**Salt-water powered toy truck, as a snap-together kit**

**Who and why**
- Our buyer is a science-kit brand that sells to toy chains and schools. It compares us with other makers at a price review every year.
- Children of 8 and over build the truck, make its power source work with salt water, and watch it drive off. They should see how the power is made.

**Goals**
- 100,000 trucks a year.
- The child needs no tools, glue or solder.
- It runs on salt water put in by the drop, at 1.5 V nominal like our other kits.
- At least 0.3 m/s on a smooth, level floor.
- At least 4 minutes on one filling.
- The child can stop and restart it without emptying it, and can renew what is used up.

**Limits**
- Ready to run: at most 140 mm long, 90 mm wide and 80 mm high, to suit the box.
- At most 55 g ready to run.

**Use and abuse**
- A flat palm pressing on the roof with 50 N does no harm.
- Children spin the wheels by hand: 0.002 N m at an axle does no harm, and may help it to start.
- Indoor use. Salt water dripped at the filling point must not reach the motor.
- EN 71-1 for the stated age.

**Cost**
- At most €1.60 per truck for parts and factory work, without box, tools for filling or spare materials.

**Maker**
- A toy and housewares firm with a tool room, moulding hall, press shop, printing and assembly lines. Its suppliers do machining, die casting, wire and spring work, plating, rubber, textiles, small motors and electronics.

**Design reasoning**

### A few milliwatts to move a truck

At the 55 g limit the truck weighs 0.54 N. I assume drag of 3.9 % of weight on a smooth floor. On 50 mm wheels that is 0.54 × 0.039 × 25 = 0.53 mN m at the driven axle. A speed of 0.3 m/s is 115 rpm, so the wheels need about 6 mW.

A salt-water cell small enough to carry gives little current. I plan on 1.5 V behind about 8 ohm, or 0.19 A when shorted. Motor, gearing and mass all follow from that.

### Choices weighed

| Choice | Taken | Alternative | Why it loses |
|---|---|---|---|
| Cell | magnesium-air, about 1.5 V | aluminium-air, about 0.7 V | 0.7 V / 41 ohm = 17 mA; this drive needs about 27 mA to roll |
| Motor | coreless, 33 ohm | common iron-cored toy motor | idles at about 0.2 A, all that the cell can give |
| Gearing | one pair, 7:1 | two stages, 20:1 | also about 0.3 m/s at 55 g, but with another gear and shaft to pay for |
| Place of the cell | roof | load bed | puts brine over the motor and gear |
| Frame | one body moulding | chassis and shell | a second large tool and another joint |
| Axle bearing | hooked slot | plain snap slot | its sprung lips would carry every pull on a wheel |

### One pair of very small teeth

The motor is 7 × 16 mm and turns 4,000 rpm at 1.5 V. Through 41 ohm in all it stalls at 37 mA and about 0.11 mN m. The axle then gets 0.11 × 7 × 0.9 = 0.7 mN m, against 0.53 at the mass limit. Direct drive would stall.

Eight teeth drive 56 at module 0.3. The rod has 0.1 mm of play in its seats, so the centres are 9.58 mm with the truck on its wheels and 9.68 mm in the hand. Deep teeth, slim on the gear, accept both. The pinion is 3.6 mm long and the gear face 2 mm, so 0.6 mm of axle end float never uncovers a tooth. A flicked wheel loads a tooth with 2 mN m / 8.4 mm = 0.24 N, and the train turns back freely.

### Axles that a child can click in

Each 2 mm rod goes up a slot beside its seat, then 3.4 mm across past a sprung pawl. The seat is solid above and below the rod. A brow over the slot stops the hub, so that a hard thumb cannot overbend the pawl.

For the rods, the palm load is worst at the roof's rear edge, where each rear wheel takes 18 N. With 17.6 mm from the tread's rib to the middle of the seat, the rod sees 18.2 × 17.6 / 0.785 mm³ = 410 MPa. Drawn C45 wire yields above 500 MPa.

The hubs are pressed on at the factory. Their split pegs click into the wheels, and one flat carries the torque.

### A cell filled with a spoon and a dropper

From the bottom, the cartridge holds magnesium, felt, carbon granules and copper in a clear tray. The magnesium lies on ribs over a 0.8 mm sump, which keeps about 0.35 ml of spare brine. The child levels the carbon with the rim. Shutting the lid sinks the copper 0.5 mm, and the 1.5 mm felt gives way to 1.0 mm. The felt is thus the cell's wick, its insulator and its spring, so the cell needs no metal spring.

The lid's clips strain by about 2.5 % at each use. ABS bears only about 1.5 % in repeated use, so the lid is acetal, which bears about 3 %. Acetal isn't clear, so the copper shows only with the lid open.

Four minutes at 27 mA is 1.8 mAh, less than 1 mg of the 0.4 g magnesium plate. Wetness will limit the run, not metal.

### The roof slide is the switch

The cartridge drops into two side pockets and slides back 3.5 mm. Its two tabs then ride onto bronze contacts set 5 mm apart in height. A sprung tongue in the bay's floor, 14 mm wide and rooted 9.9 mm from its bump, holds it with roughly 10 N: on its bump's 50° ramp the pull is a little more than the 9 N that sink the bump by 0.8 mm (2,300 MPa × 14 × 1.1³ × 0.8 / (4 × 9.9³)). It strains by about 1.4 % at each use, against the 1.5 % that ABS bears; rooted at 7.4 mm it would strain by about 2.5 %. In a full-speed bump the 7.5 g cartridge carries 0.5 × 0.0075 × 0.37² = 0.5 mJ; the tongue should take about 0.5 × 9 × 0.8 = 3.6 mJ to pass. Pulling the cartridge forward stops the truck.

The motor lies in the load bed above the rear axle, behind the cab wall and 56 mm behind the filling hole. Its two leads run down from the contacts behind the cab, clear of the gear, with enough loop to pull a contact out.

Brine that leaks at the magnesium's tab could follow the cab's back wall and the leads to the motor. The shelf between cab and bed therefore has a gutter: a drain, open to the ground, with a 4.5 mm kerb behind it. Under the contacts the drain starts right at the cab's wall. The mould's lower core rises through it there and shapes the room ahead of the kerb, which the rear slide can't reach. Beside the contacts both leads dip under a hook in the drain, where brine can drip off, and then rise about 8 mm to cross the kerb.

### Materials and processes at 100,000 a year

| Piece | Material | Process, and what it asks |
|---|---|---|
| Body | ABS | injection moulded; 1.1 mm walls open underneath, a rear slide for the contact slots, side slides for the axle seats |
| Wheels | PP | injection moulded, parted at the centre rib |
| Hubs | acetal | moulded lying, round a side core |
| Axles | steel C45, nickel plated | cut from wire and knurled; a collar headed on the rear one |
| Gear; pinion | acetal; nylon | moulded; unlike plastics in the mesh |
| Tray | clear ABS | moulded without slides; its hinge eyes are split |
| Lid | acetal | moulded without slides; its undercuts are formed through windows |
| Contacts | phosphor bronze, nickel plated | blanked and bent |
| Separator | polyester felt | die-cut |
| Collector | copper | blanked and deburred |

Motor, magnesium plate and carbon are bought.

### Building and refilling

The factory presses the gear up to its collar, the hubs until the rod bottoms in them, and the pinion flush with the shaft's end. It also solders the leads to the contacts.

The child clicks in the axles, then the motor and contacts, slips both leads under the gutter's hook, and clicks on the wheels. Next come the cell's layers and the lid, and last the cartridge. To refill, the cartridge slides forward and the lid folds over onto the headlamps.

### Against the brief

- **Size:** met; 124 × 81.5 × 68.3 mm over wheels and roof plates, against 140 × 90 × 80.
- **Mass:** not shown; an estimated 51 g with a filled cartridge leaves only 4 g. The first mouldings must be weighed, and thinned if need be.
- **Speed:** to be tested; 0.37 m/s expected at 51 g and about 0.3 m/s at 55 g, so every gram counts.
- **1.5 V:** to be tested; expected with the cell open, and about 1.3 V at 27 mA.
- **Salt water by the drop:** to be tested; it reaches the felt through three 0.75 mm slits.
- **Seeing how the power is made:** met in building, where the child handles all four layers.
- **Four minutes:** to be tested.
- **Palm, 50 N:** to be tested. The rods hold with the load on the roof's centreline, but the roof plates and the bay's floor must still be worked out. A thumb on a rear roof corner puts about 26 N on one wheel and 590 MPa in the rod, which may bend it. It needs wire with a proven yield above that, or 2.2 mm rods (about 440 MPa) with seats, hubs and gear to suit.
- **Flick, 0.002 N m:** the teeth hold, at about 6 MPa where acetal yields near 60; the grip of the press fits is to be tested.
- **No tools, glue or solder for the child:** none is called for, but the push that seats contacts and wheels has to be worked out and tried by children of 8.
- **Stop, restart, renew:** to be tested. The slide and the lid allow all three. The bay's tongue strains by about 1.4 % in ABS and the lid's clips by about 2.5 % in acetal, both within what these plastics bear in repeated use, but close to it; their life and their hold are to be tested.
- **Brine off the motor:** to be tested. Drips beside the filling hole land well ahead of the motor. An overfilled or overturned cell leaks at the magnesium's tab, from where brine could run down behind the cab toward the motor. The gutter and the leads' dip over it should shed it; both are to be tested with an overfilled cell.
- **EN 71-1:** to be tested. The copper is deburred, and both metal sheets have round corners. The child also handles the contacts, whose thin edges and barbs must be made safe to touch or be fitted at the factory. The gear runs uncovered, but stalls at 0.7 mN m.
- **€1.60:** not costed, nor is an output of 100,000 a year shown; quotes, mould cavities and cycle times must settle both. One gear pair, one body moulding, no screws and felt as the spring serve it.

Three more weak spots stay open. Deep carpet will stop the truck, since it pulls only 6 % of its weight; a larger gear would pull more. A wheel's barbs lie sunk in its boss, so it takes tweezers to remove one; I have to ask the buyer whether that will do. The lid's clips pull down with about 4.7 N against 3 N from the felt, a thin margin that creep will eat into; they must be made wider, which adds force without adding strain.

design.py (build123d, millimetres) builds the pieces and their assembly, and ends with product, the parts list, where each made piece names the folder of its shop programs. Its other words: bodies: what moves as one, the first standing still; joins: how the copies of a body hold; joints: a tree, each at 0 in the pose drawn; after: joints that move first; holds_by: the pair that keeps a setting, or hand, or load; lifts_off: kept on by its weight, or free to be pulled out; flexible: thin and springy; stops: copies that meet at the end of a range; couples: gears, screws, belts and cables; followers: pushed along until they touch; rolls: how it runs on the floor; cables: drawn only; order: each copy with the way it comes from, and how far; show: about six seconds of the product at work; along: threaded on before the wire is fixed; bends: pressed aside as the other moves; limbs: a latch, tab or flap that bends as part of its piece; yearly: how many are made in a year; spec: the ratings, loads, sizes and flows of such a product; turn: leaves its place by turning; drives: what moves each axis. Part 1 of 2:

FILE: design.py
"""Salt-water powered toy truck: a snap-together kit driven by a magnesium-air cell in its roof."""
from functools import cache
from itertools import accumulate
from math import acos, asin, atan2, cos, degrees, hypot, pi, radians, sin, sqrt, tan

from build123d import *


DRAFT = 0.7
LEAN = tan(radians(DRAFT))
WALL = 1.1

# Running gear. x runs across the truck, the nose points to -y, y = 0 lies under the cab.
WHEEL_D, WHEEL_W = 50, 15.5
WHEELBASE = 74
FRONT_TRACK, REAR_TRACK = 58, 66
FRONT_Y, AXLE_Z = -35.5, WHEEL_D / 2
REAR_Y = FRONT_Y + WHEELBASE
AXLE_D, AXLE_POINT, SEAT_D = 2, 0.3, 2.1  # steel rod in a seat that is solid above and below it
SEAT_X, SEAT_REACH, SEAT_TOP = 16.4, (-3.6, 8.6), 4.9  # the pad that thickens the wall round each seat
SEAT_ENTRY, ENTRY_W = 3.4, 2.4  # the axle goes up a slot beside its seat, then clicks across past a pawl
PAWL_TIP, PAWL_ROOT, PAWL_T, PAWL_SLOPE, PAWL_WINDOW = (1, 0.3), 7.6, 0.9, 15, (0, 4)  # from the axle's centre
END_FLOAT = 0.6  # set by the rod's length, since the hubs bottom on its ends
HUB_X = SEAT_X + END_FLOAT / 2
PRESS = 0.05  # interference of the bores on the axles
COLLAR_D, PEG_D, PEG_FLAT, PEG_L, PEG_PLAY = 6.2, 4.8, 2, 11.2, 0.1  # hub with a keyed peg
BROW_X, BROW_REACH, BROW_Z = 18.2, (1.2, 4.4), COLLAR_D / 2 + 0.1  # a brow over each slot stops the hub's collar before the axle overbends the pawl
ROD_DEPTH, HUB_GRIP = 3, 6  # how far the rod reaches into the peg, and the length of its press fit
SPLIT_W, SPLIT_Z = 2.2, 4.1  # the peg's end is split into two sprung fingers
BARB_GRIP, BARB_Z, BARB_ROOM_R = 0.35, 9.4, 3.1  # their square barbs click behind a ledge in the wheel's boss

# Wheel
TREAD_R, BORE_R = 23.8, 21.5
LIP_OUT_R, LIP_IN_R = 22.8, 22.3
TREAD_CHAMFER, BORE_CHAMFER = 1.7, 2.8
CREST_W, TREAD_CROWN = 1.6, 0.15
GROOVES, GROOVE_R, GROOVE_DEPTH = 20, 1.3, 0.85
SPOKES, WINDOW_ANGLE, WINDOW_R, WINDOW_CORNER = 5, 46, (8.6, 20.4), 1.5
WEB, SPOKE_T = 1, 1.2
BOSS_R, BOSS_H, SOCKET_R = 8, 11.5, 3.5
WHEEL_TURNS = (8, 5, 0, 2)

# Body: heights
KEEL_Z, LUG_Z, SILL_Z, NOSE_Z = 20.5, 21.3, 30.1, 34
LEDGE_Z, BED_SIDE_Z, BAY_Z, ROOF_Z, PLATE_Z = 41.1, 46.5, 58.5, 67, 68.3
# Body: stations and widths
GRILLE, SCUTTLE, SCREEN_TOP = (-52, 46.6), (-34.8, 47), (-24.4, BAY_Z)
PILLAR_Y, PLATE_Y, CAB_BACK_Y, BED_Y, TAIL_Y = -22.2, 11.9, 18.4, 27.5, 57
BODY_HALF, BAY_HALF, LEDGE_HALF = 15, 13.6, 20.4
EDGE_R, RIM_R, TAIL_R = 0.8, 0.5, 4
ARCH_Y, ARCH_R = (-18.5, 29.3), (6, 2)
LUG_Y = (-44.5, -28.5)
PANE_HALF, PANE_MARGINS, PANE_DEPTH = 13.7, (1.9, 1.2), 0.5
LAMP_X, LAMP_R, LAMP_Y, LAMP_Z = 10, 3.4, (-51.2, -47.6), 47.1
GRILLE_RIBS, GRILLE_PITCH, GRILLE_RIB_R, GRILLE_RIB_Z = 6, 4.8, 0.85, 44.6
FINS, FIN_PITCH, FIN_Y, FIN_T, FIN_R, FIN_X, FIN_Z = 3, 7.4, 1.5, 1.3, 0.45, 18.6, (46.5, 54.2)
PILASTER_X, PILASTER_Y = 16.3, (-21.4, -13.5)
BUMPER_Z = (SILL_Z, 33.1, 34.8)
BUMPER_FOOT = ((17.4, -57), (19.2, -54.1))  # ends of the cut corner, under the chamfer
BUMPER_TOP = ((17, -55.6), (18.6, -53.7))
BUMPER_GAP, BUMPER_GAP_R = (16.3, -53.7), 2
BRIDGE_X = (4.4, 8.3)
PLATE_X, BAR_Y, BAR_GAP = 10.4, (13.9, 14.9), 5.2
SPINE_Y = 21
FLOOR_Z = 31  # load bed
GEAR_SLOT_X, GEAR_SLOT_Z = (-13.7, -9.4), 22.4

# Drive
MODULE, PINION_TEETH, GEAR_TEETH = 0.3, 8, 56
# Root radius, tip radius and thickness on the pitch circle. These deep, slim teeth run free and without a break at centres from 9.48 to 9.78.
PINION_TOOTH, GEAR_TOOTH = (0.8, 1.55, 0.48), (7.9, 8.67, 0.3)
CENTRES = 9.63  # 9.58 with the truck on its wheels, 9.68 held in the hand
PINION_L, GEAR_FACE, GEAR_HUB_D, GEAR_HUB_L = 3.6, 2, 4.4, 4.4
GEAR_STOP_D, GEAR_STOP_L = 3.4, 0.8  # a collar on the rod, up to which the gear is pressed
PINION_COLLAR_D, PINION_COLLAR_L, PINION_PRESS = 3.2, 0.8, 0.03
GEAR_X = -11.3
MOTOR_D, MOTOR_L, MOTOR_SHAFT, MOTOR_SHAFT_L, MOTOR_NOSE, LEAD_D = 7, 16, 1, 5, 2.5, 0.8
MOTOR_X = GEAR_X - PINION_L / 2 + MOTOR_SHAFT_L  # the pinion is pressed flush with the shaft's end
MOTOR_Z = AXLE_Z + CENTRES
CLIP_W, CLIP_BARB, CLIP_PRELOAD = 4, 0.3, 0.1
CLIP_Z = MOTOR_Z + sqrt(CLIP_BARB * (MOTOR_D - CLIP_BARB))  # where the barbs bear on the can

# Gutter between cab and bed: a drain with a kerb behind it, and a hook that holds the leads low
GUTTER_X, GUTTER_Y, KERB_HALF, KERB_Z = (-8, 13.4), (21, 27), 14.3, 45
GUTTER_FRONT = 18.55  # under the contact slots the drain starts in the face of the cab's wall
HOOK_X, HOOK_GAP = (8, 9.6), 1.2  # outboard of the contact slots; the leads slip in through the gap at the hook's tip

# Cartridge; its heights count from the floor of the bay
CART_HALF, CART_Y, CART_H, SEAM = 13.4, (-22, 13.4), ROOF_Z - BAY_Z, 5.5
CART_WALL, CELL_HALF = 1.1, 10.3
RIM = CART_H - CART_WALL  # the cell's four walls rise to the lid
TRAVEL, CART_PLAY = 3.5, 0.2
GUIDE_X, GUIDE_Y, GUIDE_MOUTH = 14.7, (-16.7, -14.7), 4.2
HINGE, HINGE_BAR_HALF, HINGE_BAR_D = (-23.5, 6.1), 8.4, 2
PIN_D, PIN_FLATS, PIN_PLAY, KNUCKLE_R, KNUCKLE_W = 1.8, 1.1, 0.2, 1.95, 1.4
LID_OFF, HINGE_GATE = 240, 210
FILL_D, FILL_Y = 3.3, -17.3
AIR_SLOT = (5, (-14.2, -13.2))
LATCH_Y, LATCH_W, LATCH_T, LATCH_X, CATCH_X, CATCH_Z = 6.2, 3.6, 1.05, 12, 11.85, 2.5
LATCH_GRIP, LATCH_PRELOAD = 0.45, 0.1  # the four hooks draw the lid down with about 4.7 N, and 7 N at the tongue open it
LATCH_BEND = 6.5  # degrees; the hook then clears its catch by 0.1
WAIST_HALF, EAR_BAR, LATCH_WINDOW_X = 11.8, 1.1, 10.8
LEDGE_W, COPPER_LEDGE, NIB_X, NIB_H, STOP_X, STOP_W = 4, 0.8, (-6, 0), 0.5, 7, 2
TONGUE_W, TONGUE_Y = 4.6, 16.8
SHEET_PLAY, TAB_PLAY = 0.2, 0.1  # round the sheets, and over and under them
COPPER_HALF, COPPER_Y, COPPER_T, SHEET_R = 10.1, (-12.5, 11.6), 0.25, 1.2
TAB_X, TAB_W, TAB_Y = 4.7, (4.8, 2.4), (15.6, 18.6)  # a wide root and a narrow tip

# The cell. Carbon is pressed in level with the rim; the lid sinks the copper below the rim, and the fabric gives and presses back
DAM_Y, CELL_BACK = (-13.9, -12.8), CART_Y[1] - CART_WALL
SUMP = 0.8  # the anode lies on ribs and its tab leaves over a sill; the room under it keeps 0.35 ml of spare brine
ANODE_HALF, ANODE_Y, ANODE_T = 9.3, (-11.8, 11.3), 0.5
FABRIC_HALF, FABRIC_Y, FABRIC_T, FABRIC_R = 10.2, (-12.7, 12.2), 1.5, 0.5
SQUEEZE = 0.5  # a third of the fabric: about 6 kPa, or 3 N on the bed
ANODE_Z = CART_WALL + SUMP
FABRIC_Z = ANODE_Z + ANODE_T
CARBON_Z, COPPER_Z = FABRIC_Z + FABRIC_T - SQUEEZE, RIM - SQUEEZE
RIB_Y, RIB_T, POCKET_Z = 6, 0.9, 4
WELL_Z = (3.5, FABRIC_Z + 0.2)  # the filling well's floor falls toward the dam
WEEPS, WEEP_W, WEEP_PITCH = 3, 0.75, 3.5  # slits in the dam, narrower than the smallest grain (0.85)

# Detent: a sprung tongue in the bay's floor, whose bump stands ahead of a rib under the tray; about 3.3 N switch the truck on or off
DETENT_Y, DETENT_ROOT_Y, DETENT_W, DETENT_SLOT = -18.7, -9.5, 14, 1
DETENT_H, DETENT_CREST, DETENT_RAMPS = 0.8, 0.2, (35, 50)  # degrees, switching on and off

# Contacts and their slots
SLOT_W, SLOT_Y, HOOD_Y = 3.4, 23.8, (15.7, 22.6)
SHELF_T, SHELF_Y, SHELF_DROP = 1.4, 25.2, 1.2
SHELF_Z = {1: BAY_Z + COPPER_Z - SHELF_DROP, -1: BAY_Z + ANODE_Z - SHELF_DROP}  # shallow slot, deep slot
HOOD_Z = {way: SHELF_Z[way] + SHELF_DROP + tab + TAB_PLAY for way, tab in ((1, COPPER_T), (-1, ANODE_T))}
CONTACT_T, CONTACT_W, CONTACT_R = 0.15, 3, 0.4
LEAF_FREE, JAW_FREE = 5, 2.5  # degrees that each is bent further than it sits; with the tab against its hood the leaf presses 0.55 mm, with 0.55 N
CONTACT_BARB_W = SLOT_W + 0.4  # bites 0.13 a side where the slot's draft has widened it
# Bend, then the flat length that follows it, from the seat on the shelf toward each end; + turns up off the seat.
CONTACT_SEAT = 1.6
CONTACT_LEAF = ((10.5, 6.3), (-45, 1.6))
CONTACT_BARB = ((CONTACT_W / 2, -CONTACT_SEAT + 0.2), (CONTACT_BARB_W / 2, -0.7), (CONTACT_BARB_W / 2, -0.35), (CONTACT_W / 2, -0.2))
CONTACT_JAW = ((-90, 0.6), (-90.5, 4.6), (25, 0.7))


def flank(z):
    """Half width of the body at a height."""
    return BODY_HALF + (ROOF_Z - z) * LEAN


def outline(points, radii=()):
    """A sketch through the points; radii pairs a point's index with its corner radius."""
    with BuildSketch() as sketch:
        area = sum(a[0] * b[1] - b[0] * a[1] for a, b in zip(points, [*points[1:], points[0]]))
        Polygon(*(points if area > 0 else points[::-1]), align=None)
        for index, radius in radii:
            fillet(sketch.vertices().sort_by_distance((*points[index], 0))[0], radius)
    return sketch.sketch


def rectangle(u, v, radius=0):
    corners = [(u[0], v[0]), (u[1], v[0]), (u[1], v[1]), (u[0], v[1])]
    return outline(corners, [(k, radius) for k in range(4)] if radius else ())


def both_sides(points):
    """Closes the points of one side with their mirror image."""
    return [*points, *[(-x, y) for x, y in reversed(points)]]


def about(middle, width):
    return (middle - width / 2, middle + width / 2)


def pad(plan, z0, z1, taper=DRAFT):
    """The plan at z0, drawn in by the draft on its way up or down to z1."""
    with BuildPart() as part:
        extrude(plan, amount=abs(z1 - z0), taper=taper)
        if z1 < z0:
            mirror(about=Plane.XY, mode=Mode.REPLACE)
    return Pos(Z=z0) * part.part


def block(x, y, z):
    return pad(rectangle(x, y), *z, taper=0)


def rear_rib(x, z, y1):
    """A rib on the back of the cab, drafted for the mould's rear slide."""
    y0 = CAB_BACK_Y - WALL / 2
    return Pos(Y=y0) * Rot(X=-90) * pad(rectangle(x, (-z[1], -z[0])), 0, y1 - y0, 0.6)


def slab(profile, half, z, lean=LEAN):
    """A side profile (y, z) between two flanks, half apart from the middle at height z and leaning in toward the top."""
    with BuildPart() as part:
        extrude(Plane.YZ * profile, amount=WHEEL_D, both=True)
        section = outline(both_sides([(half + (z - level) * lean, level) for level in (-5, 75)]))
        extrude(Plane.XZ * section, amount=WHEELBASE, both=True, mode=Mode.INTERSECT)
    return part.part


def plate(profile, x):
    """A side profile (y, z) between two upright faces."""
    with BuildPart() as part:
        extrude(Plane.YZ.offset(min(x)) * profile, amount=abs(x[1] - x[0]))
    return part.part


def pair(part):
    with BuildPart() as two:
        add(part)
        mirror(about=Plane.YZ)
    return two.part


def down(y, z0, z1, way):
    """The two ends of a drafted upright edge that starts at (y, z0); way is the side to which it leans at z1."""
    return [(y, z0), (y + way * abs(z1 - z0) * LEAN, z1)]


def arch(inset):
    """The running board between the wheels, turned down at both ends; with an inset, the room under it."""
    top, foot = LEDGE_Z - inset, (KEEL_Z, KEEL_Z) if inset else (SILL_Z, KEEL_Z)
    fall = (ARCH_Y[1] - ARCH_Y[0]) * LEAN
    front, rear = down(ARCH_Y[0] + inset, top, foot[0], -1), down(ARCH_Y[1] - inset, top - fall, foot[1], 1)
    heel = [] if inset else [(0, KEEL_Z), (0, SILL_Z)]
    return outline([front[1], front[0], *rear, *heel], [(1, ARCH_R[0] - inset), (2, ARCH_R[1] - inset)])


def running_boards():
    with BuildPart() as boards:
        add(slab(arch(0), LEDGE_HALF, LEDGE_Z))
        fillet([e for e in boards.edges() if e.center().Z > LEDGE_Z - ARCH_R[0] and e.bounding_box().size.X < 1], RIM_R)
    return boards.part


def bumper_plan(corner, inset=0):
    (x0, y0), (x1, y1) = corner
    return outline(both_sides([(x0 - inset / 2, y0 + inset), (x1 - inset, y1 + inset / 2), (x1 - inset, LUG_Y[0] + WALL / 2 * (not inset))]))


def bumper_gap(top):
    """The slot between the bumper and the nose."""
    x, y = BUMPER_GAP
    return pad(outline(both_sides([(x, y), (x, LUG_Y[0] + WALL / 2)]), [(0, BUMPER_GAP_R), (3, BUMPER_GAP_R)]), BUMPER_Z[0], top, 0)


def bumper(inset=0):
    """The bumper bar with its chamfered top; with an inset, the room under it."""
    low, knee, top = BUMPER_Z[0], BUMPER_Z[1] - inset / 2, BUMPER_Z[2] - inset
    with BuildPart() as part:
        extrude(Plane.XY.offset(low) * bumper_plan(BUMPER_FOOT, inset), amount=knee - low)
        loft([Plane.XY.offset(knee) * bumper_plan(BUMPER_FOOT, inset), Plane.XY.offset(top) * bumper_plan(BUMPER_TOP, inset / 2)], ruled=True)
    return part.part


def cab_room():
    """What the core leaves hollow under bonnet, windscreen and roof."""
    rake = atan2(SCREEN_TOP[1] - SCUTTLE[1], SCREEN_TOP[0] - SCUTTLE[0])
    back = (WALL + PANE_DEPTH) / sin(rake) - WALL / tan(rake)
    under_plates = ROOF_Z + 0.2
    profile = [
        *down(GRILLE[0] + WALL, GRILLE[1] - WALL, KEEL_Z, -1)[::-1],
        (SCUTTLE[0] + back, SCUTTLE[1] - WALL),
        (SCREEN_TOP[0] + back, BAY_Z - WALL),
        *down(PLATE_Y, under_plates, BAY_Z - WALL, -1)[::-1],
        *down(CAB_BACK_Y - WALL, under_plates, KEEL_Z, 1),
    ]
    return slab(outline(profile), BODY_HALF - WALL, ROOF_Z)


GUIDE_SLOT_X, GUIDE_FRONT, LOCK_Z = (BAY_HALF - 0.6, PILASTER_X - WALL), GUIDE_Y[0] - TRAVEL, BAY_Z + SEAM + CART_PLAY


def guide_room():
    """The pocket in which a cartridge tab slides, locked down."""
    spread = (BAY_Z + SEAM - KEEL_Z) * LEAN
    return pad(rectangle((GUIDE_SLOT_X[0], GUIDE_SLOT_X[1] + spread), (GUIDE_FRONT - spread, GUIDE_Y[1] + spread)), KEEL_Z, LOCK_Z)


def guide_mouth():
    """The funnel over that pocket. Its throat is as narrow as the tab, so a cartridge that lies upside down can't slide onto the contacts."""
    throat = GUIDE_Y[1] - TRAVEL + CART_PLAY
    funnel = [(GUIDE_FRONT, LOCK_Z), (throat, LOCK_Z), (throat, LOCK_Z + 0.8), (GUIDE_FRONT + GUIDE_MOUTH, ROOF_Z), (GUIDE_FRONT, ROOF_Z)]
    return plate(outline(funnel), GUIDE_SLOT_X)


DETENT_BUMP = list(accumulate((-DETENT_H / tan(radians(DETENT_RAMPS[1])), -DETENT_CREST, -DETENT_H / tan(radians(DETENT_RAMPS[0]))), initial=DETENT_Y))


def detent_slot():
    """The U that frees the detent's tongue from the floor of the bay."""
    tip = DETENT_BUMP[-1] - 0.1
    with BuildPart() as slot:
        add(pad(rectangle(about(0, DETENT_W + 2 * DETENT_SLOT), (tip - DETENT_SLOT, DETENT_ROOT_Y), 0.4), BAY_Z - WALL, BAY_Z, 0))
        add(block(about(0, DETENT_W), (tip, DETENT_ROOT_Y), (BAY_Z - WALL, BAY_Z)), mode=Mode.SUBTRACT)
    return slot.part


def tail_room():
    under = FLOOR_Z - WALL
    profile = [*down(ARCH_Y[1] + 0.2, under, KEEL_Z, -1)[::-1], *down(TAIL_Y + 0.2 - WALL, under, KEEL_Z, 1)]
    return slab(outline(profile), BODY_HALF - WALL, ROOF_Z)


SEATS = ((FRONT_Y, -1, LUG_Z), (REAR_Y, 1, KEEL_Z))  # each axle, the side from which it enters, and the wall's lower edge there


def axle_seat(y, way, foot):
    """A hooked slot, as a side profile. A pawl gives way as the axle clicks across, then stands end-on behind it."""
    radius, low = SEAT_D / 2, foot - AXLE_Z
    near, far = about(SEAT_ENTRY, ENTRY_W)
    (tip, under), (sill, roof) = PAWL_TIP, PAWL_WINDOW
    rise, thick = (PAWL_ROOT - tip) * tan(radians(PAWL_SLOPE)), PAWL_T / cos(radians(PAWL_SLOPE))
    points = [
        (0, -radius), (near - 0.3, -radius), (near, -radius - 0.3), (near, low + 1), (near - 0.6, low), (far + 0.6, low), (far, low + 1),
        (far, sill), (PAWL_ROOT, sill), (PAWL_ROOT, under + rise), (tip, under), (tip, under + thick),
        (PAWL_ROOT, under + rise + thick), (PAWL_ROOT, roof), (BROW_REACH[1] + roof - BROW_Z, roof), (BROW_REACH[1], BROW_Z),
        (0.3, BROW_Z), (0.3, radius), (0, radius),
    ]
    with BuildSketch() as seat:
        with Locations((y, AXLE_Z)):
            Circle(radius)
            add(outline([(way * u, v) for u, v in points], [(k, 0.35) for k in (8, 9, 12, 13, 14, 16)]))
    return seat.sketch


def seat_pad(y, way, foot):
    """Thickens the wall round a seat, and gives the hub a square face to run on; its lower edge leads the hub in, up to the brow."""
    inside, top = flank(AXLE_Z) - WALL / 2, AXLE_Z + SEAT_TOP
    ends = sorted(y + way * u for u in SEAT_REACH)
    with BuildPart() as part:
        add(block((inside, SEAT_X), ends, (foot, top)))
        chamfer(part.edges().filter_by(Axis.Y).group_by(Axis.X)[-1], 0.5)
        add(block((inside, BROW_X), sorted(y + way * u for u in BROW_REACH), (AXLE_Z + BROW_Z, top)))
    return part.part


def fin(y):
    foot = LEDGE_Z - 0.8
    with BuildPart() as part:
        with BuildSketch(Plane.XZ):
            with BuildLine():
                heel, shoulder = down(FIN_X, foot, FIN_Z[0], -1)
                tip = (flank(FIN_Z[1]) - 0.7, FIN_Z[1] + 0.6)
                TangentArc(shoulder, tip, tangent=(-LEAN, 1))
                Polyline(tip, (tip[0], foot), heel, shoulder)
            make_face()
        extrude(amount=WHEELBASE, both=True)
        add(pad(rectangle((0, LEDGE_HALF), about(y, FIN_T)), foot, BAY_Z, 0.6), mode=Mode.INTERSECT)
        fillet([e for e in part.edges() if e.center().X > tip[0] + 0.1 and e.bounding_box().size.Z > 1], FIN_R)
    return part.part


def grille_rib():
    height = GRILLE_RIB_Z - NOSE_Z
    with BuildPart() as part:
        with BuildSketch(Plane.XZ):
            with BuildLine():
                Polyline((0, height + GRILLE_RIB_R), (0, 0), (GRILLE_RIB_R + height * LEAN, 0), (GRILLE_RIB_R, height))
                RadiusArc((GRILLE_RIB_R, height), (0, height + GRILLE_RIB_R), -GRILLE_RIB_R)
            make_face()
        revolve(axis=Axis.Z, revolution_arc=180)
    return Pos(0, GRILLE[0] + 0.15, NOSE_Z) * Rot(Z=180) * part.part


def lamp(inset=0):
    """A half-round headlamp; with an inset, the pocket that cores it out."""
    radius, y0, y1 = LAMP_R - inset, LAMP_Y[0] + inset, LAMP_Y[1] - inset
    foot = GRILLE[1] - (WALL + 0.1 if inset else 0.5)
    with BuildPart() as part:
        with BuildSketch(Plane.XZ.offset(-y1)):
            with Locations((LAMP_X, LAMP_Z)):
                Circle(radius)
            add(rectangle(about(LAMP_X, 3 * radius), (0, LAMP_Z)), mode=Mode.SUBTRACT)
            add(rectangle(about(LAMP_X, 2 * radius), (foot, LAMP_Z)))
        extrude(amount=y1 - y0)
        add(pad(rectangle(about(LAMP_X, 3 * radius), (y0, y1)), foot, LAMP_Z + LAMP_R + 1, 1), mode=Mode.INTERSECT)
        if not inset:
            fillet([e for e in part.edges() if e.bounding_box().max.Z > foot + 0.1 and e.bounding_box().size.Y < 1], 0.3)
    return part.part


def motor_cradle():
    # Two saddles, two end stops and two sprung clips that press the motor down, on the floor of the bed
    radius, middle = MOTOR_D / 2, MOTOR_X + MOTOR_L / 2
    reach = about(REAR_Y, MOTOR_D + 2 * WALL + 0.2)
    with BuildPart() as cradle:
        for x in about(middle, MOTOR_L - 5):
            add(pad(rectangle(about(x, WALL + 0.1), reach), FLOOR_Z - 0.1, MOTOR_Z - 0.3))
        with BuildSketch(Plane.YZ):
            with Locations((REAR_Y, MOTOR_Z + 0.1)):
                Circle(radius + 0.1)
        extrude(amount=MOTOR_L, both=True, mode=Mode.SUBTRACT)
        for x in ((GEAR_SLOT_X[1], MOTOR_X - 0.05), (MOTOR_X + MOTOR_L + 0.25, MOTOR_X + MOTOR_L + 0.25 + WALL)):
            add(block(x, reach, (FLOOR_Z - 0.1, MOTOR_Z - PINION_COLLAR_D / 2 - 0.2)))
        barb = radius - CLIP_BARB - CLIP_PRELOAD
        for way in (-1, 1):
            finger = [(radius + 0.1, FLOOR_Z - 0.1), (radius, MOTOR_Z + 0.7), (barb, CLIP_Z), (barb, CLIP_Z + 0.3), (radius + 0.3, CLIP_Z + 1.5), (radius + 0.95, CLIP_Z + 1.5), (radius + 1.1, FLOOR_Z - 0.1)]
            clip = slab(outline([(REAR_Y + way * y, z) for y, z in finger]), CLIP_W / 2, FLOOR_Z)
            add(Pos(X=middle) * clip)
    return cradle.part


def clip_window():
    return block(about(MOTOR_X + MOTOR_L / 2, CLIP_W + 0.4), about(REAR_Y, MOTOR_D + 0.2), (FLOOR_Z - WALL, FLOOR_Z))


def cheek(x, shelf, top):
    """One side of a contact slot; its foot runs on beside the shelf, where the contact's barb bites."""
    with BuildPart() as part:
        add(rear_rib(x, (shelf - SHELF_T - 1.2, top), SHELF_Y + 0.6))
        add(block(x, (SLOT_Y, SHELF_Y + 1), (shelf + 0.8, top)), mode=Mode.SUBTRACT)
    return part.part


def hood(z):
    """The roof of a contact slot, with a lead-in for the tab that the contact presses against it."""
    lip = outline([(HOOD_Y[0], z + 0.4), (HOOD_Y[0] + 0.7, z), (CAB_BACK_Y - WALL / 2, z), (CAB_BACK_Y - WALL / 2, z + WALL), (HOOD_Y[0], z + WALL)])
    with BuildPart() as part:
        add(plate(lip, about(0, SLOT_W)))
        add(rear_rib(about(0, SLOT_W + WALL), (z, z + WALL), HOOD_Y[1]))
    return part.part


def gear_window():
    """The window in the wall ahead of the gear."""
    return pad(rectangle(GEAR_SLOT_X, (ARCH_Y[1] - ARCH_R[1] - 0.4, ARCH_Y[1] + 1)), LEDGE_Z + 0.1, GEAR_SLOT_Z)


def gutter():
    """The drain between cab and bed, less the hook for the leads. Under the contact slots the mould's lower core rises through it to the kerb's top, where it meets the rear slide."""
    through, back = (LEDGE_Z - 2 * WALL, LEDGE_Z), GUTTER_Y[1]
    with BuildPart() as drain:
        add(block((HOOK_X[0], GUTTER_X[1]), GUTTER_Y, through))
        add(block(HOOK_X, (GUTTER_Y[0], back - HOOK_GAP), through), mode=Mode.SUBTRACT)
        core = [*down(GUTTER_FRONT, through[0], KERB_Z, 1), (back, KERB_Z), (back, through[0])]
        add(plate(outline(core), (GUTTER_X[0], HOOK_X[0])))
    return drain.part


@cache
def make_body():
    with BuildPart() as body:
        # Nose, cab and load bed, from their side view
        profile = [
            *down(*GRILLE, NOSE_Z, -1)[::-1], SCUTTLE, SCREEN_TOP,
            *down(PILLAR_Y, ROOF_Z, BAY_Z, -1)[::-1], (PLATE_Y, ROOF_Z), (PLATE_Y, PLATE_Z),
            *down(CAB_BACK_Y, PLATE_Z, BAY_Z, 1), (BED_Y, BED_SIDE_Z), *down(TAIL_Y, BED_SIDE_Z, KEEL_Z, 1),
            (0, KEEL_Z), (0, SILL_Z), *down(LUG_Y[1], SILL_Z, LUG_Z, -1), (LUG_Y[0] + WALL / 2, LUG_Z), (LUG_Y[0] + WALL / 2, NOSE_Z),
        ]
        add(slab(outline(profile, [(11, TAIL_R)]), BODY_HALF, ROOF_Z))
        nose = [e for e in body.edges() if e.center().Y < SCREEN_TOP[0] + 0.1 and e.center().Z > NOSE_Z + 1 and not (e.bounding_box().size.X > 1 and abs(e.center().Y - SCUTTLE[0]) < 1)]
        brow = [e for e in body.edges() if abs(e.center().Z - BAY_Z) < 0.01 and SCREEN_TOP[0] + 0.1 < e.center().Y < PILLAR_Y - 0.5]
        fillet(nose + brow, EDGE_R)
        fillet([e for e in body.edges() if e.center().Y > CAB_BACK_Y - 0.1 and e.center().Z > KEEL_Z + 1 and e.bounding_box().size.X < 1], RIM_R)

        # Windscreen, sunk in its frame
        rise = Vector(0, SCREEN_TOP[0] - SCUTTLE[0], SCREEN_TOP[1] - SCUTTLE[1])
        screen = Plane((0, *SCUTTLE), x_dir=(1, 0, 0), z_dir=Vector(1, 0, 0).cross(rise))
        add(screen * pad(rectangle((-PANE_HALF, PANE_HALF), (PANE_MARGINS[0], rise.length - PANE_MARGINS[1])), 0.01, -PANE_DEPTH, 54), mode=Mode.SUBTRACT)

        # Roof bay and load bed
        add(slab(rectangle((SCREEN_TOP[0], PLATE_Y), (BAY_Z, PLATE_Z)), BAY_HALF, BAY_Z, -LEAN), mode=Mode.SUBTRACT)
        bed = [*down(CAB_BACK_Y, PLATE_Z, LEDGE_Z - WALL, 1), (ARCH_Y[1] - 1, LEDGE_Z - WALL), (ARCH_Y[1] - 1, FLOOR_Z), (TAIL_Y + 1, FLOOR_Z), (TAIL_Y + 1, PLATE_Z)]
        add(slab(outline(bed), flank(BAY_Z) - WALL + 0.1, BAY_Z, -LEAN), mode=Mode.SUBTRACT)

        # Running boards, side fins and the pilasters round the cartridge's slots
        add(running_boards())
        for k in range(FINS):
            add(pair(fin(FIN_Y + (k - (FINS - 1) / 2) * FIN_PITCH)))
        spread = (ROOF_Z - SILL_Z) * LEAN
        add(pair(pad(rectangle((BAY_HALF + 0.3, PILASTER_X + spread), (PILASTER_Y[0] - spread, PILASTER_Y[1] + spread), 1), SILL_Z, ROOF_Z)))

        # Bumper, on two bridges and the flaps ahead of the front axle
        with BuildPart(mode=Mode.PRIVATE) as bar:
            add(bumper())
            add(bumper(WALL), mode=Mode.SUBTRACT)
            add(bumper_gap(BUMPER_Z[2]), mode=Mode.SUBTRACT)
        add(bar.part)
        flap = [*down(LUG_Y[0] - 0.1, BUMPER_Z[2], LUG_Z, 1), *down(LUG_Y[0] + WALL, BUMPER_Z[2], LUG_Z, 1)[::-1]]
        add(slab(outline(flap), BUMPER_FOOT[1][0] + 0.1, BUMPER_Z[2]))
        add(pair(block(BRIDGE_X, (BUMPER_GAP[1] - 0.1, GRILLE[0] + WALL), (BUMPER_Z[2] - WALL, BUMPER_Z[2]))))

        # Grille ribs and headlamps
        with GridLocations(GRILLE_PITCH, 0, GRILLE_RIBS, 1):
            add(grille_rib())
        add(pair(lamp()))

        # Hollow underside
        for room in (cab_room(), plate(arch(WALL), (-WHEEL_D, WHEEL_D)), tail_room(), pair(guide_room()), pair(lamp(WALL))):
            add(room, mode=Mode.SUBTRACT)
        add(pair(guide_mouth()), mode=Mode.SUBTRACT)

        # Axle seats
        for seat in SEATS:
            add(pair(seat_pad(*seat)))
            add(plate(axle_seat(*seat), (-SEAT_X, SEAT_X)), mode=Mode.SUBTRACT)

        # The cartridge's detent
        add(detent_slot(), mode=Mode.SUBTRACT)
        add(plate(outline(list(zip(DETENT_BUMP, (BAY_Z, BAY_Z + DETENT_H, BAY_Z + DETENT_H, BAY_Z)))), about(0, DETENT_W)))

        # Corner plates and bars over the back of the cartridge
        top = (ROOF_Z + 0.2, PLATE_Z)
        add(block((-PLATE_X, PLATE_X), (PLATE_Y, BAR_Y[0]), top), mode=Mode.SUBTRACT)
        add(pair(block((WALL / 2, PLATE_X), (BAR_Y[1], CAB_BACK_Y - WALL), top)), mode=Mode.SUBTRACT)
        add(pair(block(about(TAB_X, BAR_GAP), BAR_Y, top)), mode=Mode.SUBTRACT)
        add(rear_rib(about(0, WALL), (PLATE_Z - 4, PLATE_Z), SPINE_Y))

        # Contact slots
        for way, shelf in SHELF_Z.items():
            left, right = about(way * TAB_X, SLOT_W)
            add(block((left, right), (CAB_BACK_Y - WALL, CAB_BACK_Y + 1), (shelf + 0.05, PLATE_Z)), mode=Mode.SUBTRACT)
            for x in ((left - WALL, left), (right, right + WALL)):
                add(cheek(x, shelf, PLATE_Z if way > 0 else HOOD_Z[way] + WALL + 0.3))
            add(rear_rib((left - WALL / 2, right + WALL / 2), (shelf - SHELF_T - 0.05, shelf + 0.05), SHELF_Y))
            add(Pos(X=way * TAB_X) * hood(HOOD_Z[way]))

        # Gutter ahead of the motor, and its kerb
        add(gutter(), mode=Mode.SUBTRACT)
        add(block((-KERB_HALF, KERB_HALF), (GUTTER_Y[1], GUTTER_Y[1] + WALL), (LEDGE_Z - WALL, KERB_Z)))

        # Motor cradle, and the slot in which the gear runs open
        add(clip_window(), mode=Mode.SUBTRACT)
        add(gear_window(), mode=Mode.SUBTRACT)
        add(block((GEAR_SLOT_X[0] + 0.15, GEAR_SLOT_X[1] - 0.15), (ARCH_Y[1], REAR_Y + SEAT_ENTRY + GEAR_TOOTH[1] - 1), (FLOOR_Z - WALL, FLOOR_Z)), mode=Mode.SUBTRACT)
        add(motor_cradle())
    return body.part


def peg(oversize, length):
    """What keys a wheel to its hub: a drafted round with one flat."""
    radius = (PEG_D + oversize) / 2
    with BuildPart() as part:
        Cone(radius, radius - length * LEAN, length, align=(Align.CENTER, Align.CENTER, Align.MIN))
        add(pad(rectangle((-PEG_D, PEG_FLAT + oversize / 2), (-PEG_D, PEG_D)), 0, length), mode=Mode.INTERSECT)
    return part.part


@cache
def make_wheel():
    """Axis along z, the centre rib at z = 0, the open side up."""
    half, crest = WHEEL_W / 2, CREST_W / 2
    shoulder, inner = half - TREAD_CHAMFER, half - BORE_CHAMFER
    boss, ledge = BOSS_H - half, BARB_Z - 0.05 - half
    with BuildPart() as wheel:
        # Drum and web
        with BuildSketch(Plane.XZ):
            add(outline([
                (TREAD_R, 0), (TREAD_R - TREAD_CROWN, shoulder), (LIP_OUT_R, half), (LIP_IN_R, half),
                *down(BORE_R, inner, SPOKE_T - half, -1), *down(BOSS_R, SPOKE_T - half, boss, -1), (0, boss), (0, -half),
                *down(SOCKET_R, -half, ledge - WEB, 1), *down(BARB_ROOM_R + WEB, ledge - WEB, boss - WEB, 1), *down(BOSS_R - WEB, -half, boss - WEB, -1)[::-1],
                (LIP_OUT_R, -half), (TREAD_R - TREAD_CROWN, -shoulder),
            ], [(7, 0.6)]))
        revolve(axis=Axis.Z)

        # Tread grooves each side of the rib; the grooves inside lie between them
        with BuildPart(mode=Mode.PRIVATE) as groove:
            with Locations((TREAD_R - GROOVE_DEPTH + GROOVE_R, 0, 0)):
                Cone(GROOVE_R, GROOVE_R + half * LEAN, half, align=(Align.CENTER, Align.CENTER, Align.MIN))
            mirror(about=Plane.XY)
        with PolarLocations(0, GROOVES):
            add(groove.part, mode=Mode.SUBTRACT)
        with Locations((0, 0, SPOKE_T - half)):
            with PolarLocations(LIP_IN_R - GROOVE_R - 0.25, GROOVES, 180 / GROOVES):
                Cone(GROOVE_R, GROOVE_R + WHEEL_W * LEAN, WHEEL_W, align=(Align.CENTER, Align.CENTER, Align.MIN), mode=Mode.SUBTRACT)

        # Centre rib, on which the wheel runs
        with BuildSketch(Plane.XZ):
            with BuildLine():
                foot, neck = TREAD_R - GROOVE_DEPTH - 0.2, WHEEL_D / 2 - crest
                Polyline((neck, crest), (foot, crest), (foot, -crest), (neck, -crest))
                ThreePointArc((neck, -crest), (WHEEL_D / 2, 0), (neck, crest))
            make_face()
        revolve(axis=Axis.Z)

        # Windows between the spokes
        with BuildSketch(mode=Mode.PRIVATE) as window:
            Circle(WINDOW_R[1])
            Circle(WINDOW_R[0], mode=Mode.SUBTRACT)
            edge = WHEEL_D * tan(radians(WINDOW_ANGLE / 2))
            add(outline([(0, 0), (WHEEL_D, -edge), (WHEEL_D, edge)]), mode=Mode.INTERSECT)
            fillet(window.vertices(), WINDOW_CORNER)
        with BuildSketch(Plane.XY.offset(-half)):
            with PolarLocations(0, SPOKES, 180 / SPOKES):
                add(window.sketch)
        extrude(amount=SPOKE_T, mode=Mode.SUBTRACT)

        # Socket for the hub's peg, and the room for its barbs, in which they can be pinched to take the wheel off
        with Locations((0, 0, -half)):
            add(peg(PEG_PLAY, BOSS_H), mode=Mode.SUBTRACT)
            Cone(PEG_D / 2 + 0.3, PEG_FLAT - 0.1, 0.8, align=(Align.CENTER, Align.CENTER, Align.MIN), mode=Mode.SUBTRACT)
        with Locations((0, 0, boss)):
            Hole(BARB_ROOM_R, boss - ledge)
    return wheel.part


def collar_length(track):
    return (track - WHEEL_W) / 2 - HUB_X


def axle_length(track):
    return track - WHEEL_W + 2 * ROD_DEPTH


def barb():
    """The head of one of the peg's fingers: square behind, with a long lead-in."""
    radius, flat = (size - BARB_Z * LEAN for size in (PEG_D / 2, PEG_FLAT))
    with BuildPart() as head:
        revolve(Plane.XZ * outline([(0, BARB_Z), (radius, BARB_Z), (radius, BARB_Z + 0.3), (radius - 0.55, PEG_L), (0, PEG_L)]), axis=Axis.Z)
        add(block((-PEG_D, flat), (0, PEG_D), (BARB_Z, PEG_L)), mode=Mode.INTERSECT)
    return Pos(Y=BARB_GRIP + PEG_PLAY / 2) * head.part


def hub(track):
    # The peg stands on z = 0; the collar that sets the track hangs below it. The rod bottoms in the blind bore
    length, bore, mouth = collar_length(track), (AXLE_D - PRESS) / 2, ROD_DEPTH - HUB_GRIP
    with BuildPart() as part:
        add(peg(0, BARB_Z))
        add(barb())
        add(mirror(barb(), about=Plane.XZ, mode=Mode.PRIVATE))
        add(plate(rectangle(about(0, SPLIT_W), (SPLIT_Z, PEG_L + 1), 0.6), about(0, COLLAR_D)), mode=Mode.SUBTRACT)
        Cylinder(COLLAR_D / 2, length, align=(Align.CENTER, Align.CENTER, Align.MAX))
        room = [(0, -length), *down(bore + 0.6, -length, mouth - 0.6, -1), (bore, mouth), (bore, ROD_DEPTH), (0, ROD_DEPTH)]
        revolve(Plane.XZ * outline(room), axis=Axis.Z, mode=Mode.SUBTRACT)
        chamfer(part.edges().group_by(Axis.Z)[0], 0.3)
    return part.part


def make_front_hub():
    return hub(FRONT_TRACK)


def make_rear_hub():
    return hub(REAR_TRACK)


def axle(track, stop=None):
    # Wire rod along z, knurled where hubs and gear sit; stop is where the gear's collar begins and ends
    with BuildPart() as rod:
        Cylinder(AXLE_D / 2, axle_length(track))
        chamfer(rod.edges().filter_by(GeomType.CIRCLE), AXLE_POINT)
        if stop:
            with Locations((0, 0, sum(stop) / 2)):
                Cylinder(GEAR_STOP_D / 2, GEAR_STOP_L)
    return rod.part


GEAR_STOP = about(GEAR_FACE / 2 - GEAR_X - GEAR_HUB_L - GEAR_STOP_L / 2, GEAR_STOP_L)


def make_front_axle():
    return axle(FRONT_TRACK)


def make_rear_axle():
    return axle(REAR_TRACK, GEAR_STOP)


def teeth(count, root, tip, thickness):
    """Involute spur teeth of 20 degrees, the first one on +x."""
    pitch, pressure = MODULE * count / 2, radians(20)
    base, thick = pitch * cos(pressure), thickness / (2 * pitch) + tan(pressure) - pressure

    def point(radius, tooth, side):
        roll = acos(min(base / radius, 1))
        angle = 2 * pi * tooth / count + side * (thick - tan(roll) + roll)
        return (radius * cos(angle), radius * sin(angle))

    start = max(base, root)
    with BuildSketch() as sketch:
        with BuildLine():
            for k in range(count):
                for side in (-1, 1):
                    ThreePointArc(*(point(radius, k, side) for radius in (start, (start + tip) / 2, tip)))
                    if root < start:
                        Line(point(root, k, side), point(start, k, side))
                Line(point(tip, k, -1), point(tip, k, 1))
                Line(point(root, k, 1), point(root, k + 1, -1))
        make_face()
    return sketch.sketch


def make_gear():
    # Toothed rim, web and a hub that is pressed over the axle's knurl
    with BuildPart() as gear:
        extrude(teeth(GEAR_TEETH, *GEAR_TOOTH), amount=GEAR_FACE / 2, both=True)
        with BuildSketch(Plane.XY.offset(-GEAR_FACE / 2)):
            Circle(MODULE * GEAR_TEETH / 2 - 1.5)
        extrude(amount=GEAR_FACE - WEB, mode=Mode.SUBTRACT)
        with Locations((0, 0, (GEAR_FACE - GEAR_HUB_L) / 2)):
            Cone(GEAR_HUB_D / 2, GEAR_HUB_D / 2 + GEAR_HUB_L * LEAN, GEAR_HUB_L)
        Hole((AXLE_D - PRESS) / 2)
        chamfer(min(gear.edges().group_by(Axis.Z)[0], key=lambda e: e.radius), 0.3)
    return gear.part


def make_pinion():
    # Long teeth that allow for the axle's end float, and a collar; pressed on the motor's shaft
    with BuildPart() as pinion:
        extrude(teeth(PINION_TEETH, *PINION_TOOTH), amount=PINION_L / 2, both=True)
        with Locations((0, 0, -(PINION_L + PINION_COLLAR_L) / 2)):
            Cylinder(PINION_COLLAR_D / 2, PINION_COLLAR_L)
        Hole((MOTOR_SHAFT - PINION_PRESS) / 2)
        chamfer(min(pinion.edges().group_by(Axis.Z)[0], key=lambda e: e.radius), 0.2)
    return pinion.part


def make_motor_can():
    # Coreless motor 7 x 16 with its front face on z = 0
    with BuildPart() as can:
        with Locations((0, 0, -MOTOR_L / 2)):
            Cylinder(MOTOR_D / 2, MOTOR_L)
        fillet(can.edges().group_by(Axis.Z)[-1], 0.4)
        with Locations((0, 0, 0.2)):
            Cylinder(MOTOR_NOSE / 2, 0.6)
        with Locations((0, 0, -MOTOR_L)):
            Cylinder(MOTOR_D / 2 - 0.5, 0.8, mode=Mode.SUBTRACT)
        with Locations((0, 0, 0.5)):
            Hole(MOTOR_SHAFT / 2 + 0.03, MOTOR_L - 1.5)
    return can.part


def make_motor_shaft():
    with BuildPart() as shaft:
        with Locations((0, 0, MOTOR_SHAFT_L)):
            Cylinder(MOTOR_SHAFT / 2, MOTOR_SHAFT_L + MOTOR_L - 3, align=(Align.CENTER, Align.CENTER, Align.MAX))
        chamfer(shaft.edges().group_by(Axis.Z)[-1], 0.1)
    return shaft.part


KNUCKLE_X = [about(HINGE_BAR_HALF + 0.15 + (k + 0.5) * KNUCKLE_W, KNUCKLE_W) for k in range(2)]


def knuckle(upper):
    """Half of the eye for one of the lid's pins, as a side profile about the pin. The upper and the lower half stand side by side."""
    radius, gate, wall = (PIN_D + PIN_PLAY) / 2, (PIN_FLATS + PIN_PLAY) / 2, CART_Y[0] - HINGE[0]
    top = sqrt(KNUCKLE_R**2 - wall**2)
    with BuildSketch() as half:
        Circle(KNUCKLE_R)
        add(rectangle((wall, wall + CART_WALL), (-top, top)))
        Circle(radius, mode=Mode.SUBTRACT)
        add(Rot(Z=HINGE_GATE) * rectangle((0, 2 * KNUCKLE_R), (-gate, gate)), mode=Mode.SUBTRACT)
        beyond = Vector(2 * KNUCKLE_R, 0).rotate(Axis.Z, HINGE_GATE)
        back, level = (radius, -2 * KNUCKLE_R) if upper else (2 * KNUCKLE_R, 2 * KNUCKLE_R)
        add(outline([(back, 0), (0, 0), (beyond.X, beyond.Y), (beyond.X, level), (back, level)]), mode=Mode.SUBTRACT)
    return Pos(*HINGE) * half.sketch


def anode_hole():
    """The way out for the anode's tab, behind the sill."""
    return block(about(-TAB_X, TAB_W[0] + 2 * TAB_PLAY), (CELL_BACK - 0.1, CART_Y[1]), (0, FABRIC_Z + 0.15))


def lengthwise(section, y):
    """A cross section (x, z) between two stations."""
    with BuildPart() as part:
        extrude(Plane.XZ.offset(-max(y)) * outline(section), amount=abs(y[1] - y[0]))
    return part.part


def pocket(wall=0):
    """The bay in the cell's side that takes one of the lid's ledges; with a wall, its outside."""
    reach = CART_WALL + SHEET_PLAY
    x, z = CELL_HALF + reach + wall, POCKET_Z + reach - wall * tan(pi / 8)
    inner = CELL_HALF - 0.1
    return lengthwise([(inner, z - (x - inner)), (x, z), (x, RIM), (inner, RIM)], about(0, LEDGE_W + 2 * (SHEET_PLAY + wall)))


def cell_room():
    """What the tray's walls and the dam enclose."""
    with BuildPart() as room:
        add(pad(rectangle((-CELL_HALF, CELL_HALF), (DAM_Y[1], CELL_BACK), FABRIC_R - 0.1), RIM, CART_WALL))
        add(pair(pocket()))
    return room.part


def well_floor(drop=0):
    """The two ends (y, z) of the filling well's floor."""
    return [(CART_Y[0] + CART_WALL, WELL_Z[0] - drop), (DAM_Y[0], WELL_Z[1] - drop)]


def well(level):
    """The room from that level down to the filling well's floor, or up to its underside."""
    front, back = well_floor(CART_WALL if level < WELL_Z[1] else 0)
    with BuildPart() as room:
        add(pad(rectangle((-CELL_HALF, CELL_HALF), (front[0], back[0])), level, SEAM - level))
        add(plate(outline([front, back, (back[0], level), (front[0], level)]), (-CART_HALF, CART_HALF)), mode=Mode.INTERSECT)
    return room.part


@cache
def make_tray():
    front, back = CART_Y
    outer = CELL_HALF + CART_WALL
    with BuildPart() as tray:
        # Trough with full-width end walls, the two guide tabs and four catches
        with BuildSketch(mode=Mode.PRIVATE) as plan:
            add(rectangle((-outer, outer), CART_Y))
            for y in ((front, front + CART_WALL + 0.3), (CELL_BACK - 0.3, back)):
                add(rectangle((-CART_HALF, CART_HALF), y))
            add(rectangle((-GUIDE_X, GUIDE_X), GUIDE_Y))
        add(pad(plan.sketch, SEAM, 0))
        for y in (-LATCH_Y, LATCH_Y):
            catch = CATCH_X + (SEAM - CATCH_Z) * LEAN
            add(pad(rectangle((-catch, catch), about(y, LATCH_W)), SEAM, CATCH_Z))

        # The cell, walled to the lid on all four sides, so that it can be filled open and keeps its carbon shut
        edge = [(outer, DAM_Y[0]), (outer, CELL_BACK - 0.3), (CART_HALF, CELL_BACK - 0.3), (CART_HALF, back)]
        add(pad(outline(both_sides(edge)), SEAM, RIM))
        add(pair(pocket(CART_WALL)))
        add(cell_room(), mode=Mode.SUBTRACT)

        # Notches, shallower than a grain, for the copper's tab and its stops
        notch = (COPPER_Z - TAB_PLAY, RIM)
        add(block(about(TAB_X, TAB_W[0] + 2 * SHEET_PLAY), (CELL_BACK - 0.1, back), notch), mode=Mode.SUBTRACT)
        add(pair(block(about(STOP_X, STOP_W + 2 * SHEET_PLAY), (DAM_Y[0], DAM_Y[1] + 0.1), notch)), mode=Mode.SUBTRACT)

        # Ribs carry the anode over the sump and kerbs locate it; its tab leaves over a sill
        low, kerb = (CART_WALL, ANODE_Z), (CART_WALL, FABRIC_Z)
        for y in (-RIB_Y, RIB_Y):
            add(block((-CELL_HALF, CELL_HALF), about(y, RIB_T), low))
            add(pair(block((ANODE_HALF + TAB_PLAY, CELL_HALF), about(y, RIB_T), kerb)))
        add(pair(block(about(TAB_X, RIB_T), (DAM_Y[1], ANODE_Y[0] - TAB_PLAY), kerb)))
        add(block(about(TAB_X, RIB_T), (ANODE_Y[1] + TAB_PLAY, CELL_BACK), kerb))
        add(block(about(-TAB_X, TAB_W[0] + 2 * CART_WALL), (CELL_BACK - CART_WALL - 0.1, CELL_BACK), low))
        add(anode_hole(), mode=Mode.SUBTRACT)

        # Filling well; the brine runs down its floor and through the dam's slits onto the edge of the fabric
        add(well(SEAM), mode=Mode.SUBTRACT)
        with GridLocations(WEEP_PITCH, 0, WEEPS, 1):
            add(pad(rectangle(about(0, WEEP_W), (DAM_Y[0] - 0.2, DAM_Y[1] + 0.2)), RIM, WELL_Z[1]), mode=Mode.SUBTRACT)

        # The detent's rib, in the hollow under the well
        add(well(0), mode=Mode.SUBTRACT)
        add(block((-CELL_HALF, CELL_HALF), (DETENT_Y, DETENT_Y + CART_WALL), (0, WELL_Z[1])))

        # Hinge knuckles
        for x, upper in zip(KNUCKLE_X, (True, False)):
            add(pair(plate(knuckle(upper), x)))
    return tray.part


LATCH_CREST = CATCH_Z - LATCH_GRIP + LATCH_PRELOAD


def latch(y):
    """A sprung arm that hangs from the lid's edge and hooks under a catch of the tray. Its 45 degree ramp pulls the lid tight, and lets go when the lid is lifted."""
    tip, inner, foot = CATCH_X - LATCH_GRIP, LATCH_X - (RIM - CATCH_Z) * LEAN, LATCH_CREST - 1.1
    profile = [
        (LATCH_X, RIM), (inner, LATCH_CREST + inner - tip), (tip, LATCH_CREST), (tip, LATCH_CREST - 0.15),
        (LATCH_X + 0.1, foot), (LATCH_X + 0.6, foot), (LATCH_X + LATCH_T - 0.2, CATCH_Z), (LATCH_X + LATCH_T, RIM),
    ]
    return Pos(Y=y) * Rot(Z=-90) * slab(outline(profile), LATCH_W / 2, RIM, -LEAN)


def ledge(play=0):
    """A hook under the copper's edge, with a keel that parts the grains; with play, the room that it takes in them."""
    tip, outer, top = COPPER_HALF - COPPER_LEDGE - play / 4, CELL_HALF + CART_WALL, COPPER_Z - TAB_PLAY
    return lengthwise([(tip, top - 0.6), (outer - 0.4, top - 1.2), (outer + play, top - 1.2), (outer + play, RIM), (tip, RIM)], about(0, LEDGE_W + 2 * play))


def ledge_window():
    """The air window over a ledge; the copper shuts it against the grains."""
    return block((COPPER_HALF - COPPER_LEDGE, CELL_HALF), about(0, LEDGE_W), (COPPER_Z - TAB_PLAY, CART_H))


def nib(x, play=0):
    """One of two nibs that snap behind the copper."""
    y, top = COPPER_Y[1] + 0.05 - play, COPPER_Z + COPPER_T
    foot, back = top - NIB_H, CELL_BACK - SHEET_PLAY + play
    return plate(outline([(y, RIM), (y, foot), (y + 0.15 + 2 * play, foot), (back, top - 4 * play), (back, RIM)]), about(x, STOP_W + 2 * play))

@cache
def make_lid():
    front, back = CART_Y
    ear, waist = LATCH_X + LATCH_T, about(LATCH_Y, LATCH_W + 2 * EAR_BAR)
    with BuildPart() as lid:
        # Top, drawn in between the latches' ears, with a lifting tongue; a fence closes the filling well
        half_edge = [(WAIST_HALF, waist[0]), (ear, waist[0]), (ear, waist[1]), (CART_HALF, waist[1])]
        edge = [(CART_HALF, front), *[(x, -y) for x, y in reversed(half_edge)], *half_edge, (CART_HALF, back)]
        add(pad(outline(both_sides(edge)), RIM, CART_H, 0))
        add(block(about(-TAB_X, TONGUE_W), (back, TONGUE_Y), (RIM, CART_H)))
        add(pair(block((CELL_HALF, CELL_HALF + CART_WALL), (front, DAM_Y[0] - SHEET_PLAY), (SEAM, RIM))))
        add(block((-CART_HALF, CART_HALF), (front, front + CART_WALL), (SEAM, RIM)))

        # A lead-in takes the back corners under the roof's plates
        add(pair(plate(outline([(back - 0.8, CART_H), (back, CART_H), (back, CART_H - 0.35)]), (CELL_HALF - 0.3, CART_HALF))), mode=Mode.SUBTRACT)

        # A platen sinks the copper into the cell; it slides in over two ledges, up to two stops
        add(block((-COPPER_HALF, COPPER_HALF), (COPPER_Y[0] - TAB_PLAY, COPPER_Y[1] + 0.05), (COPPER_Z + COPPER_T, RIM)))
        add(pair(ledge()))
        add(pair(block(about(STOP_X, STOP_W), (DAM_Y[0] + SHEET_PLAY, COPPER_Y[0] - TAB_PLAY), (COPPER_Z, RIM))))
        for x in NIB_X:
            add(nib(x))

        # Filling hole with its spout
        with Locations((0, FILL_Y, RIM)):
            Cylinder(FILL_D / 2 + CART_WALL, RIM - SEAM, align=(Align.CENTER, Align.CENTER, Align.MAX))
        with Locations((0, FILL_Y, CART_H)):
            CounterSinkHole(FILL_D / 2, FILL_D / 2 + 0.3)

        # Air windows, and the latches, whose own windows lie outside the cell's walls
        add(block(about(0, AIR_SLOT[0]), AIR_SLOT[1], (RIM, CART_H)), mode=Mode.SUBTRACT)
        add(pair(ledge_window()), mode=Mode.SUBTRACT)
        for y in (-LATCH_Y, LATCH_Y):
            add(pair(block((LATCH_WINDOW_X, LATCH_X), about(y, LATCH_W), (RIM, CART_H))), mode=Mode.SUBTRACT)
            add(pair(latch(y)))

        # Hinge bar with a flatted pin at each end
        add(pair(block((HINGE_BAR_HALF, KNUCKLE_X[1][1] + SHEET_PLAY), (front, front + CART_WALL + SHEET_PLAY), (SEAM, RIM))), mode=Mode.SUBTRACT)
        with BuildSketch(Plane.YZ):
            with Locations(HINGE):
                Circle(HINGE_BAR_D / 2)
            add(rectangle((HINGE[0], front), about(HINGE[1], CART_WALL)))
        extrude(amount=HINGE_BAR_HALF, both=True)
        with BuildSketch(Plane.YZ):
            with Locations(HINGE):
                Circle(PIN_D / 2)
                Rectangle(2 * PIN_D, PIN_FLATS, rotation=HINGE_GATE - LID_OFF, mode=Mode.INTERSECT)
        extrude(amount=KNUCKLE_X[1][1], both=True)
    return lid.part


def electrode_points(half, y, way):
    """Corners (x, y, radius) of a cell sheet, with its tab on the side that way names."""
    (a, d), (b, c) = about(TAB_X, TAB_W[0]), about(TAB_X, TAB_W[1])
    step, end = TAB_Y
    points = [
        (-half, y[0], SHEET_R), (half, y[0], SHEET_R), (half, y[1], SHEET_R), (d, y[1], 0.5), (d, step, 0.5), (c, step + 0.8, 0.5), (c, end, 0.5),
        (b, end, 0.5), (b, step + 0.8, 0.5), (a, step, 0.5), (a, y[1], 0.5), (-half, y[1], SHEET_R),
    ]
    return [(way * u, v, r) for u, v, r in points][::way]


def electrode(points, thickness):
    with BuildPart() as sheet:
        extrude(outline([p[:2] for p in points], [(k, p[2]) for k, p in enumerate(points)]), amount=thickness)
    return sheet.part


def make_collector():
    return electrode(electrode_points(COPPER_HALF, COPPER_Y, 1), COPPER_T)


def make_anode():
    # Magnesium fuel plate
    return electrode(electrode_points(ANODE_HALF, ANODE_Y, -1), ANODE_T)


def make_separator():
    # Lofty polyester felt at its free thickness: the cell's wick and its spring. It laps the anode by 0.9 all round and covers the tab's hole
    with BuildPart() as fabric:
        extrude(rectangle((-FABRIC_HALF, FABRIC_HALF), FABRIC_Y, FABRIC_R), amount=FABRIC_T)
    return fabric.part


def make_carbon():
    with BuildPart() as bed:
        add(cell_room())
        add(block((-CART_HALF, CART_HALF), CART_Y, (CARBON_Z, COPPER_Z)), mode=Mode.INTERSECT)
        for room in (pair(ledge(SHEET_PLAY)), *(nib(x, TAB_PLAY) for x in NIB_X)):
            add(room, mode=Mode.SUBTRACT)
    return bed.part


def strip(start, heading, steps):
    """The middle line of a bent strip, from start onward; steps are (bend, flat) pairs."""
    here, edges = Vector(start), []
    for bend, flat in steps:
        ahead, side = Vector(1, 0).rotate(Axis.Z, heading), 1 if bend > 0 else -1
        centre = here + ahead.rotate(Axis.Z, 90 * side) * (CONTACT_R + CONTACT_T / 2)
        middle, end = (centre + (here - centre).rotate(Axis.Z, turn) for turn in (bend / 2, bend))
        heading += bend
        edges += [Edge.make_three_point_arc(here, middle, end), Edge.make_line(end, here := end + Vector(flat, 0).rotate(Axis.Z, heading))]
    return edges


@cache
def make_contact():
    # A clip for the shelf of its slot (z = 0), with a leaf that reaches forward from the first bend (y = -CONTACT_SEAT)
    ends = (-CONTACT_SEAT, CONTACT_T / 2), (0, CONTACT_T / 2)
    path = Wire([*strip(ends[0], 180, [(-bend, flat) for bend, flat in CONTACT_LEAF]), Edge.make_line(*ends), *strip(ends[1], 0, CONTACT_JAW)])
    with BuildPart() as contact:
        with BuildSketch(Plane.YZ):
            trace(path, CONTACT_T)
        extrude(amount=CONTACT_W / 2, both=True)
        extrude(outline(both_sides(CONTACT_BARB)), amount=CONTACT_T)
    return contact.part


def across(x, y, z, turn=0):
    """Places a piece whose z axis points outboard from the middle of the truck; its x axis is turned forward of the top."""
    return Location(Plane((x, y, z), x_dir=(0, -sin(radians(turn)), cos(radians(turn))), z_dir=(1 if x > 0 else -1, 0, 0)))


CORNERS = [(way, y, track) for y, track in ((FRONT_Y, FRONT_TRACK), (REAR_Y, REAR_TRACK)) for way in (-1, 1)]
CONTACT_Y = SHELF_Y - 0.1

if __name__ == "__main__":
    wheels = [across(way * track / 2, y, AXLE_Z, turn) for (way, y, track), turn in zip(CORNERS, WHEEL_TURNS)]
    hubs = [place * Pos(Z=-WHEEL_W / 2) for place in wheels]
    motor = across(MOTOR_X, REAR_Y, MOTOR_Z)
    front_hub, rear_hub = make_front_hub(), make_rear_hub()
    assembly = Compound(children=[
        Location((0, 0, 0)) * make_body(),  # Body-1
        *[place * make_wheel() for place in wheels],  # Wheel
        *[place * front_hub for place in hubs[:2]],  # Front hub
        *[place * rear_hub for place in hubs[2:]],  # Rear hub
        across(0, FRONT_Y, AXLE_Z) * make_front_axle(),  # Front axle-1
        across(0, REAR_Y, AXLE_Z) * make_rear_axle(),  # Rear axle-1
        across(GEAR_X, REAR_Y, AXLE_Z) * make_gear(),  # Gear-1
        across(GEAR_X, REAR_Y, MOTOR_Z, 180 / PINION_TEETH) * make_pinion(),  # Pinion-1
        motor * make_motor_can(),  # Motor can-1
        motor * make_motor_shaft(),  # Motor shaft-1
        *[Location((way * TAB_X, CONTACT_Y, shelf)) * make_contact() for way, shelf in SHELF_Z.items()],  # Contact
        Location((0, 0, BAY_Z)) * make_tray(),  # Tray-1
        Location((0, 0, BAY_Z)) * make_lid(),  # Lid-1
        Location((0, 0, BAY_Z + ANODE_Z)) * make_anode(),  # Anode-1
        Location((0, 0, BAY_Z + FABRIC_Z)) * make_separator(),  # Separator-1
        Location((0, 0, BAY_Z)) * make_carbon(),  # Carbon-1
        Location((0, 0, BAY_Z + COPPER_Z)) * make_collector(),  # Collector-1
    ])

BLUE = "#0a7cc8 plastic"
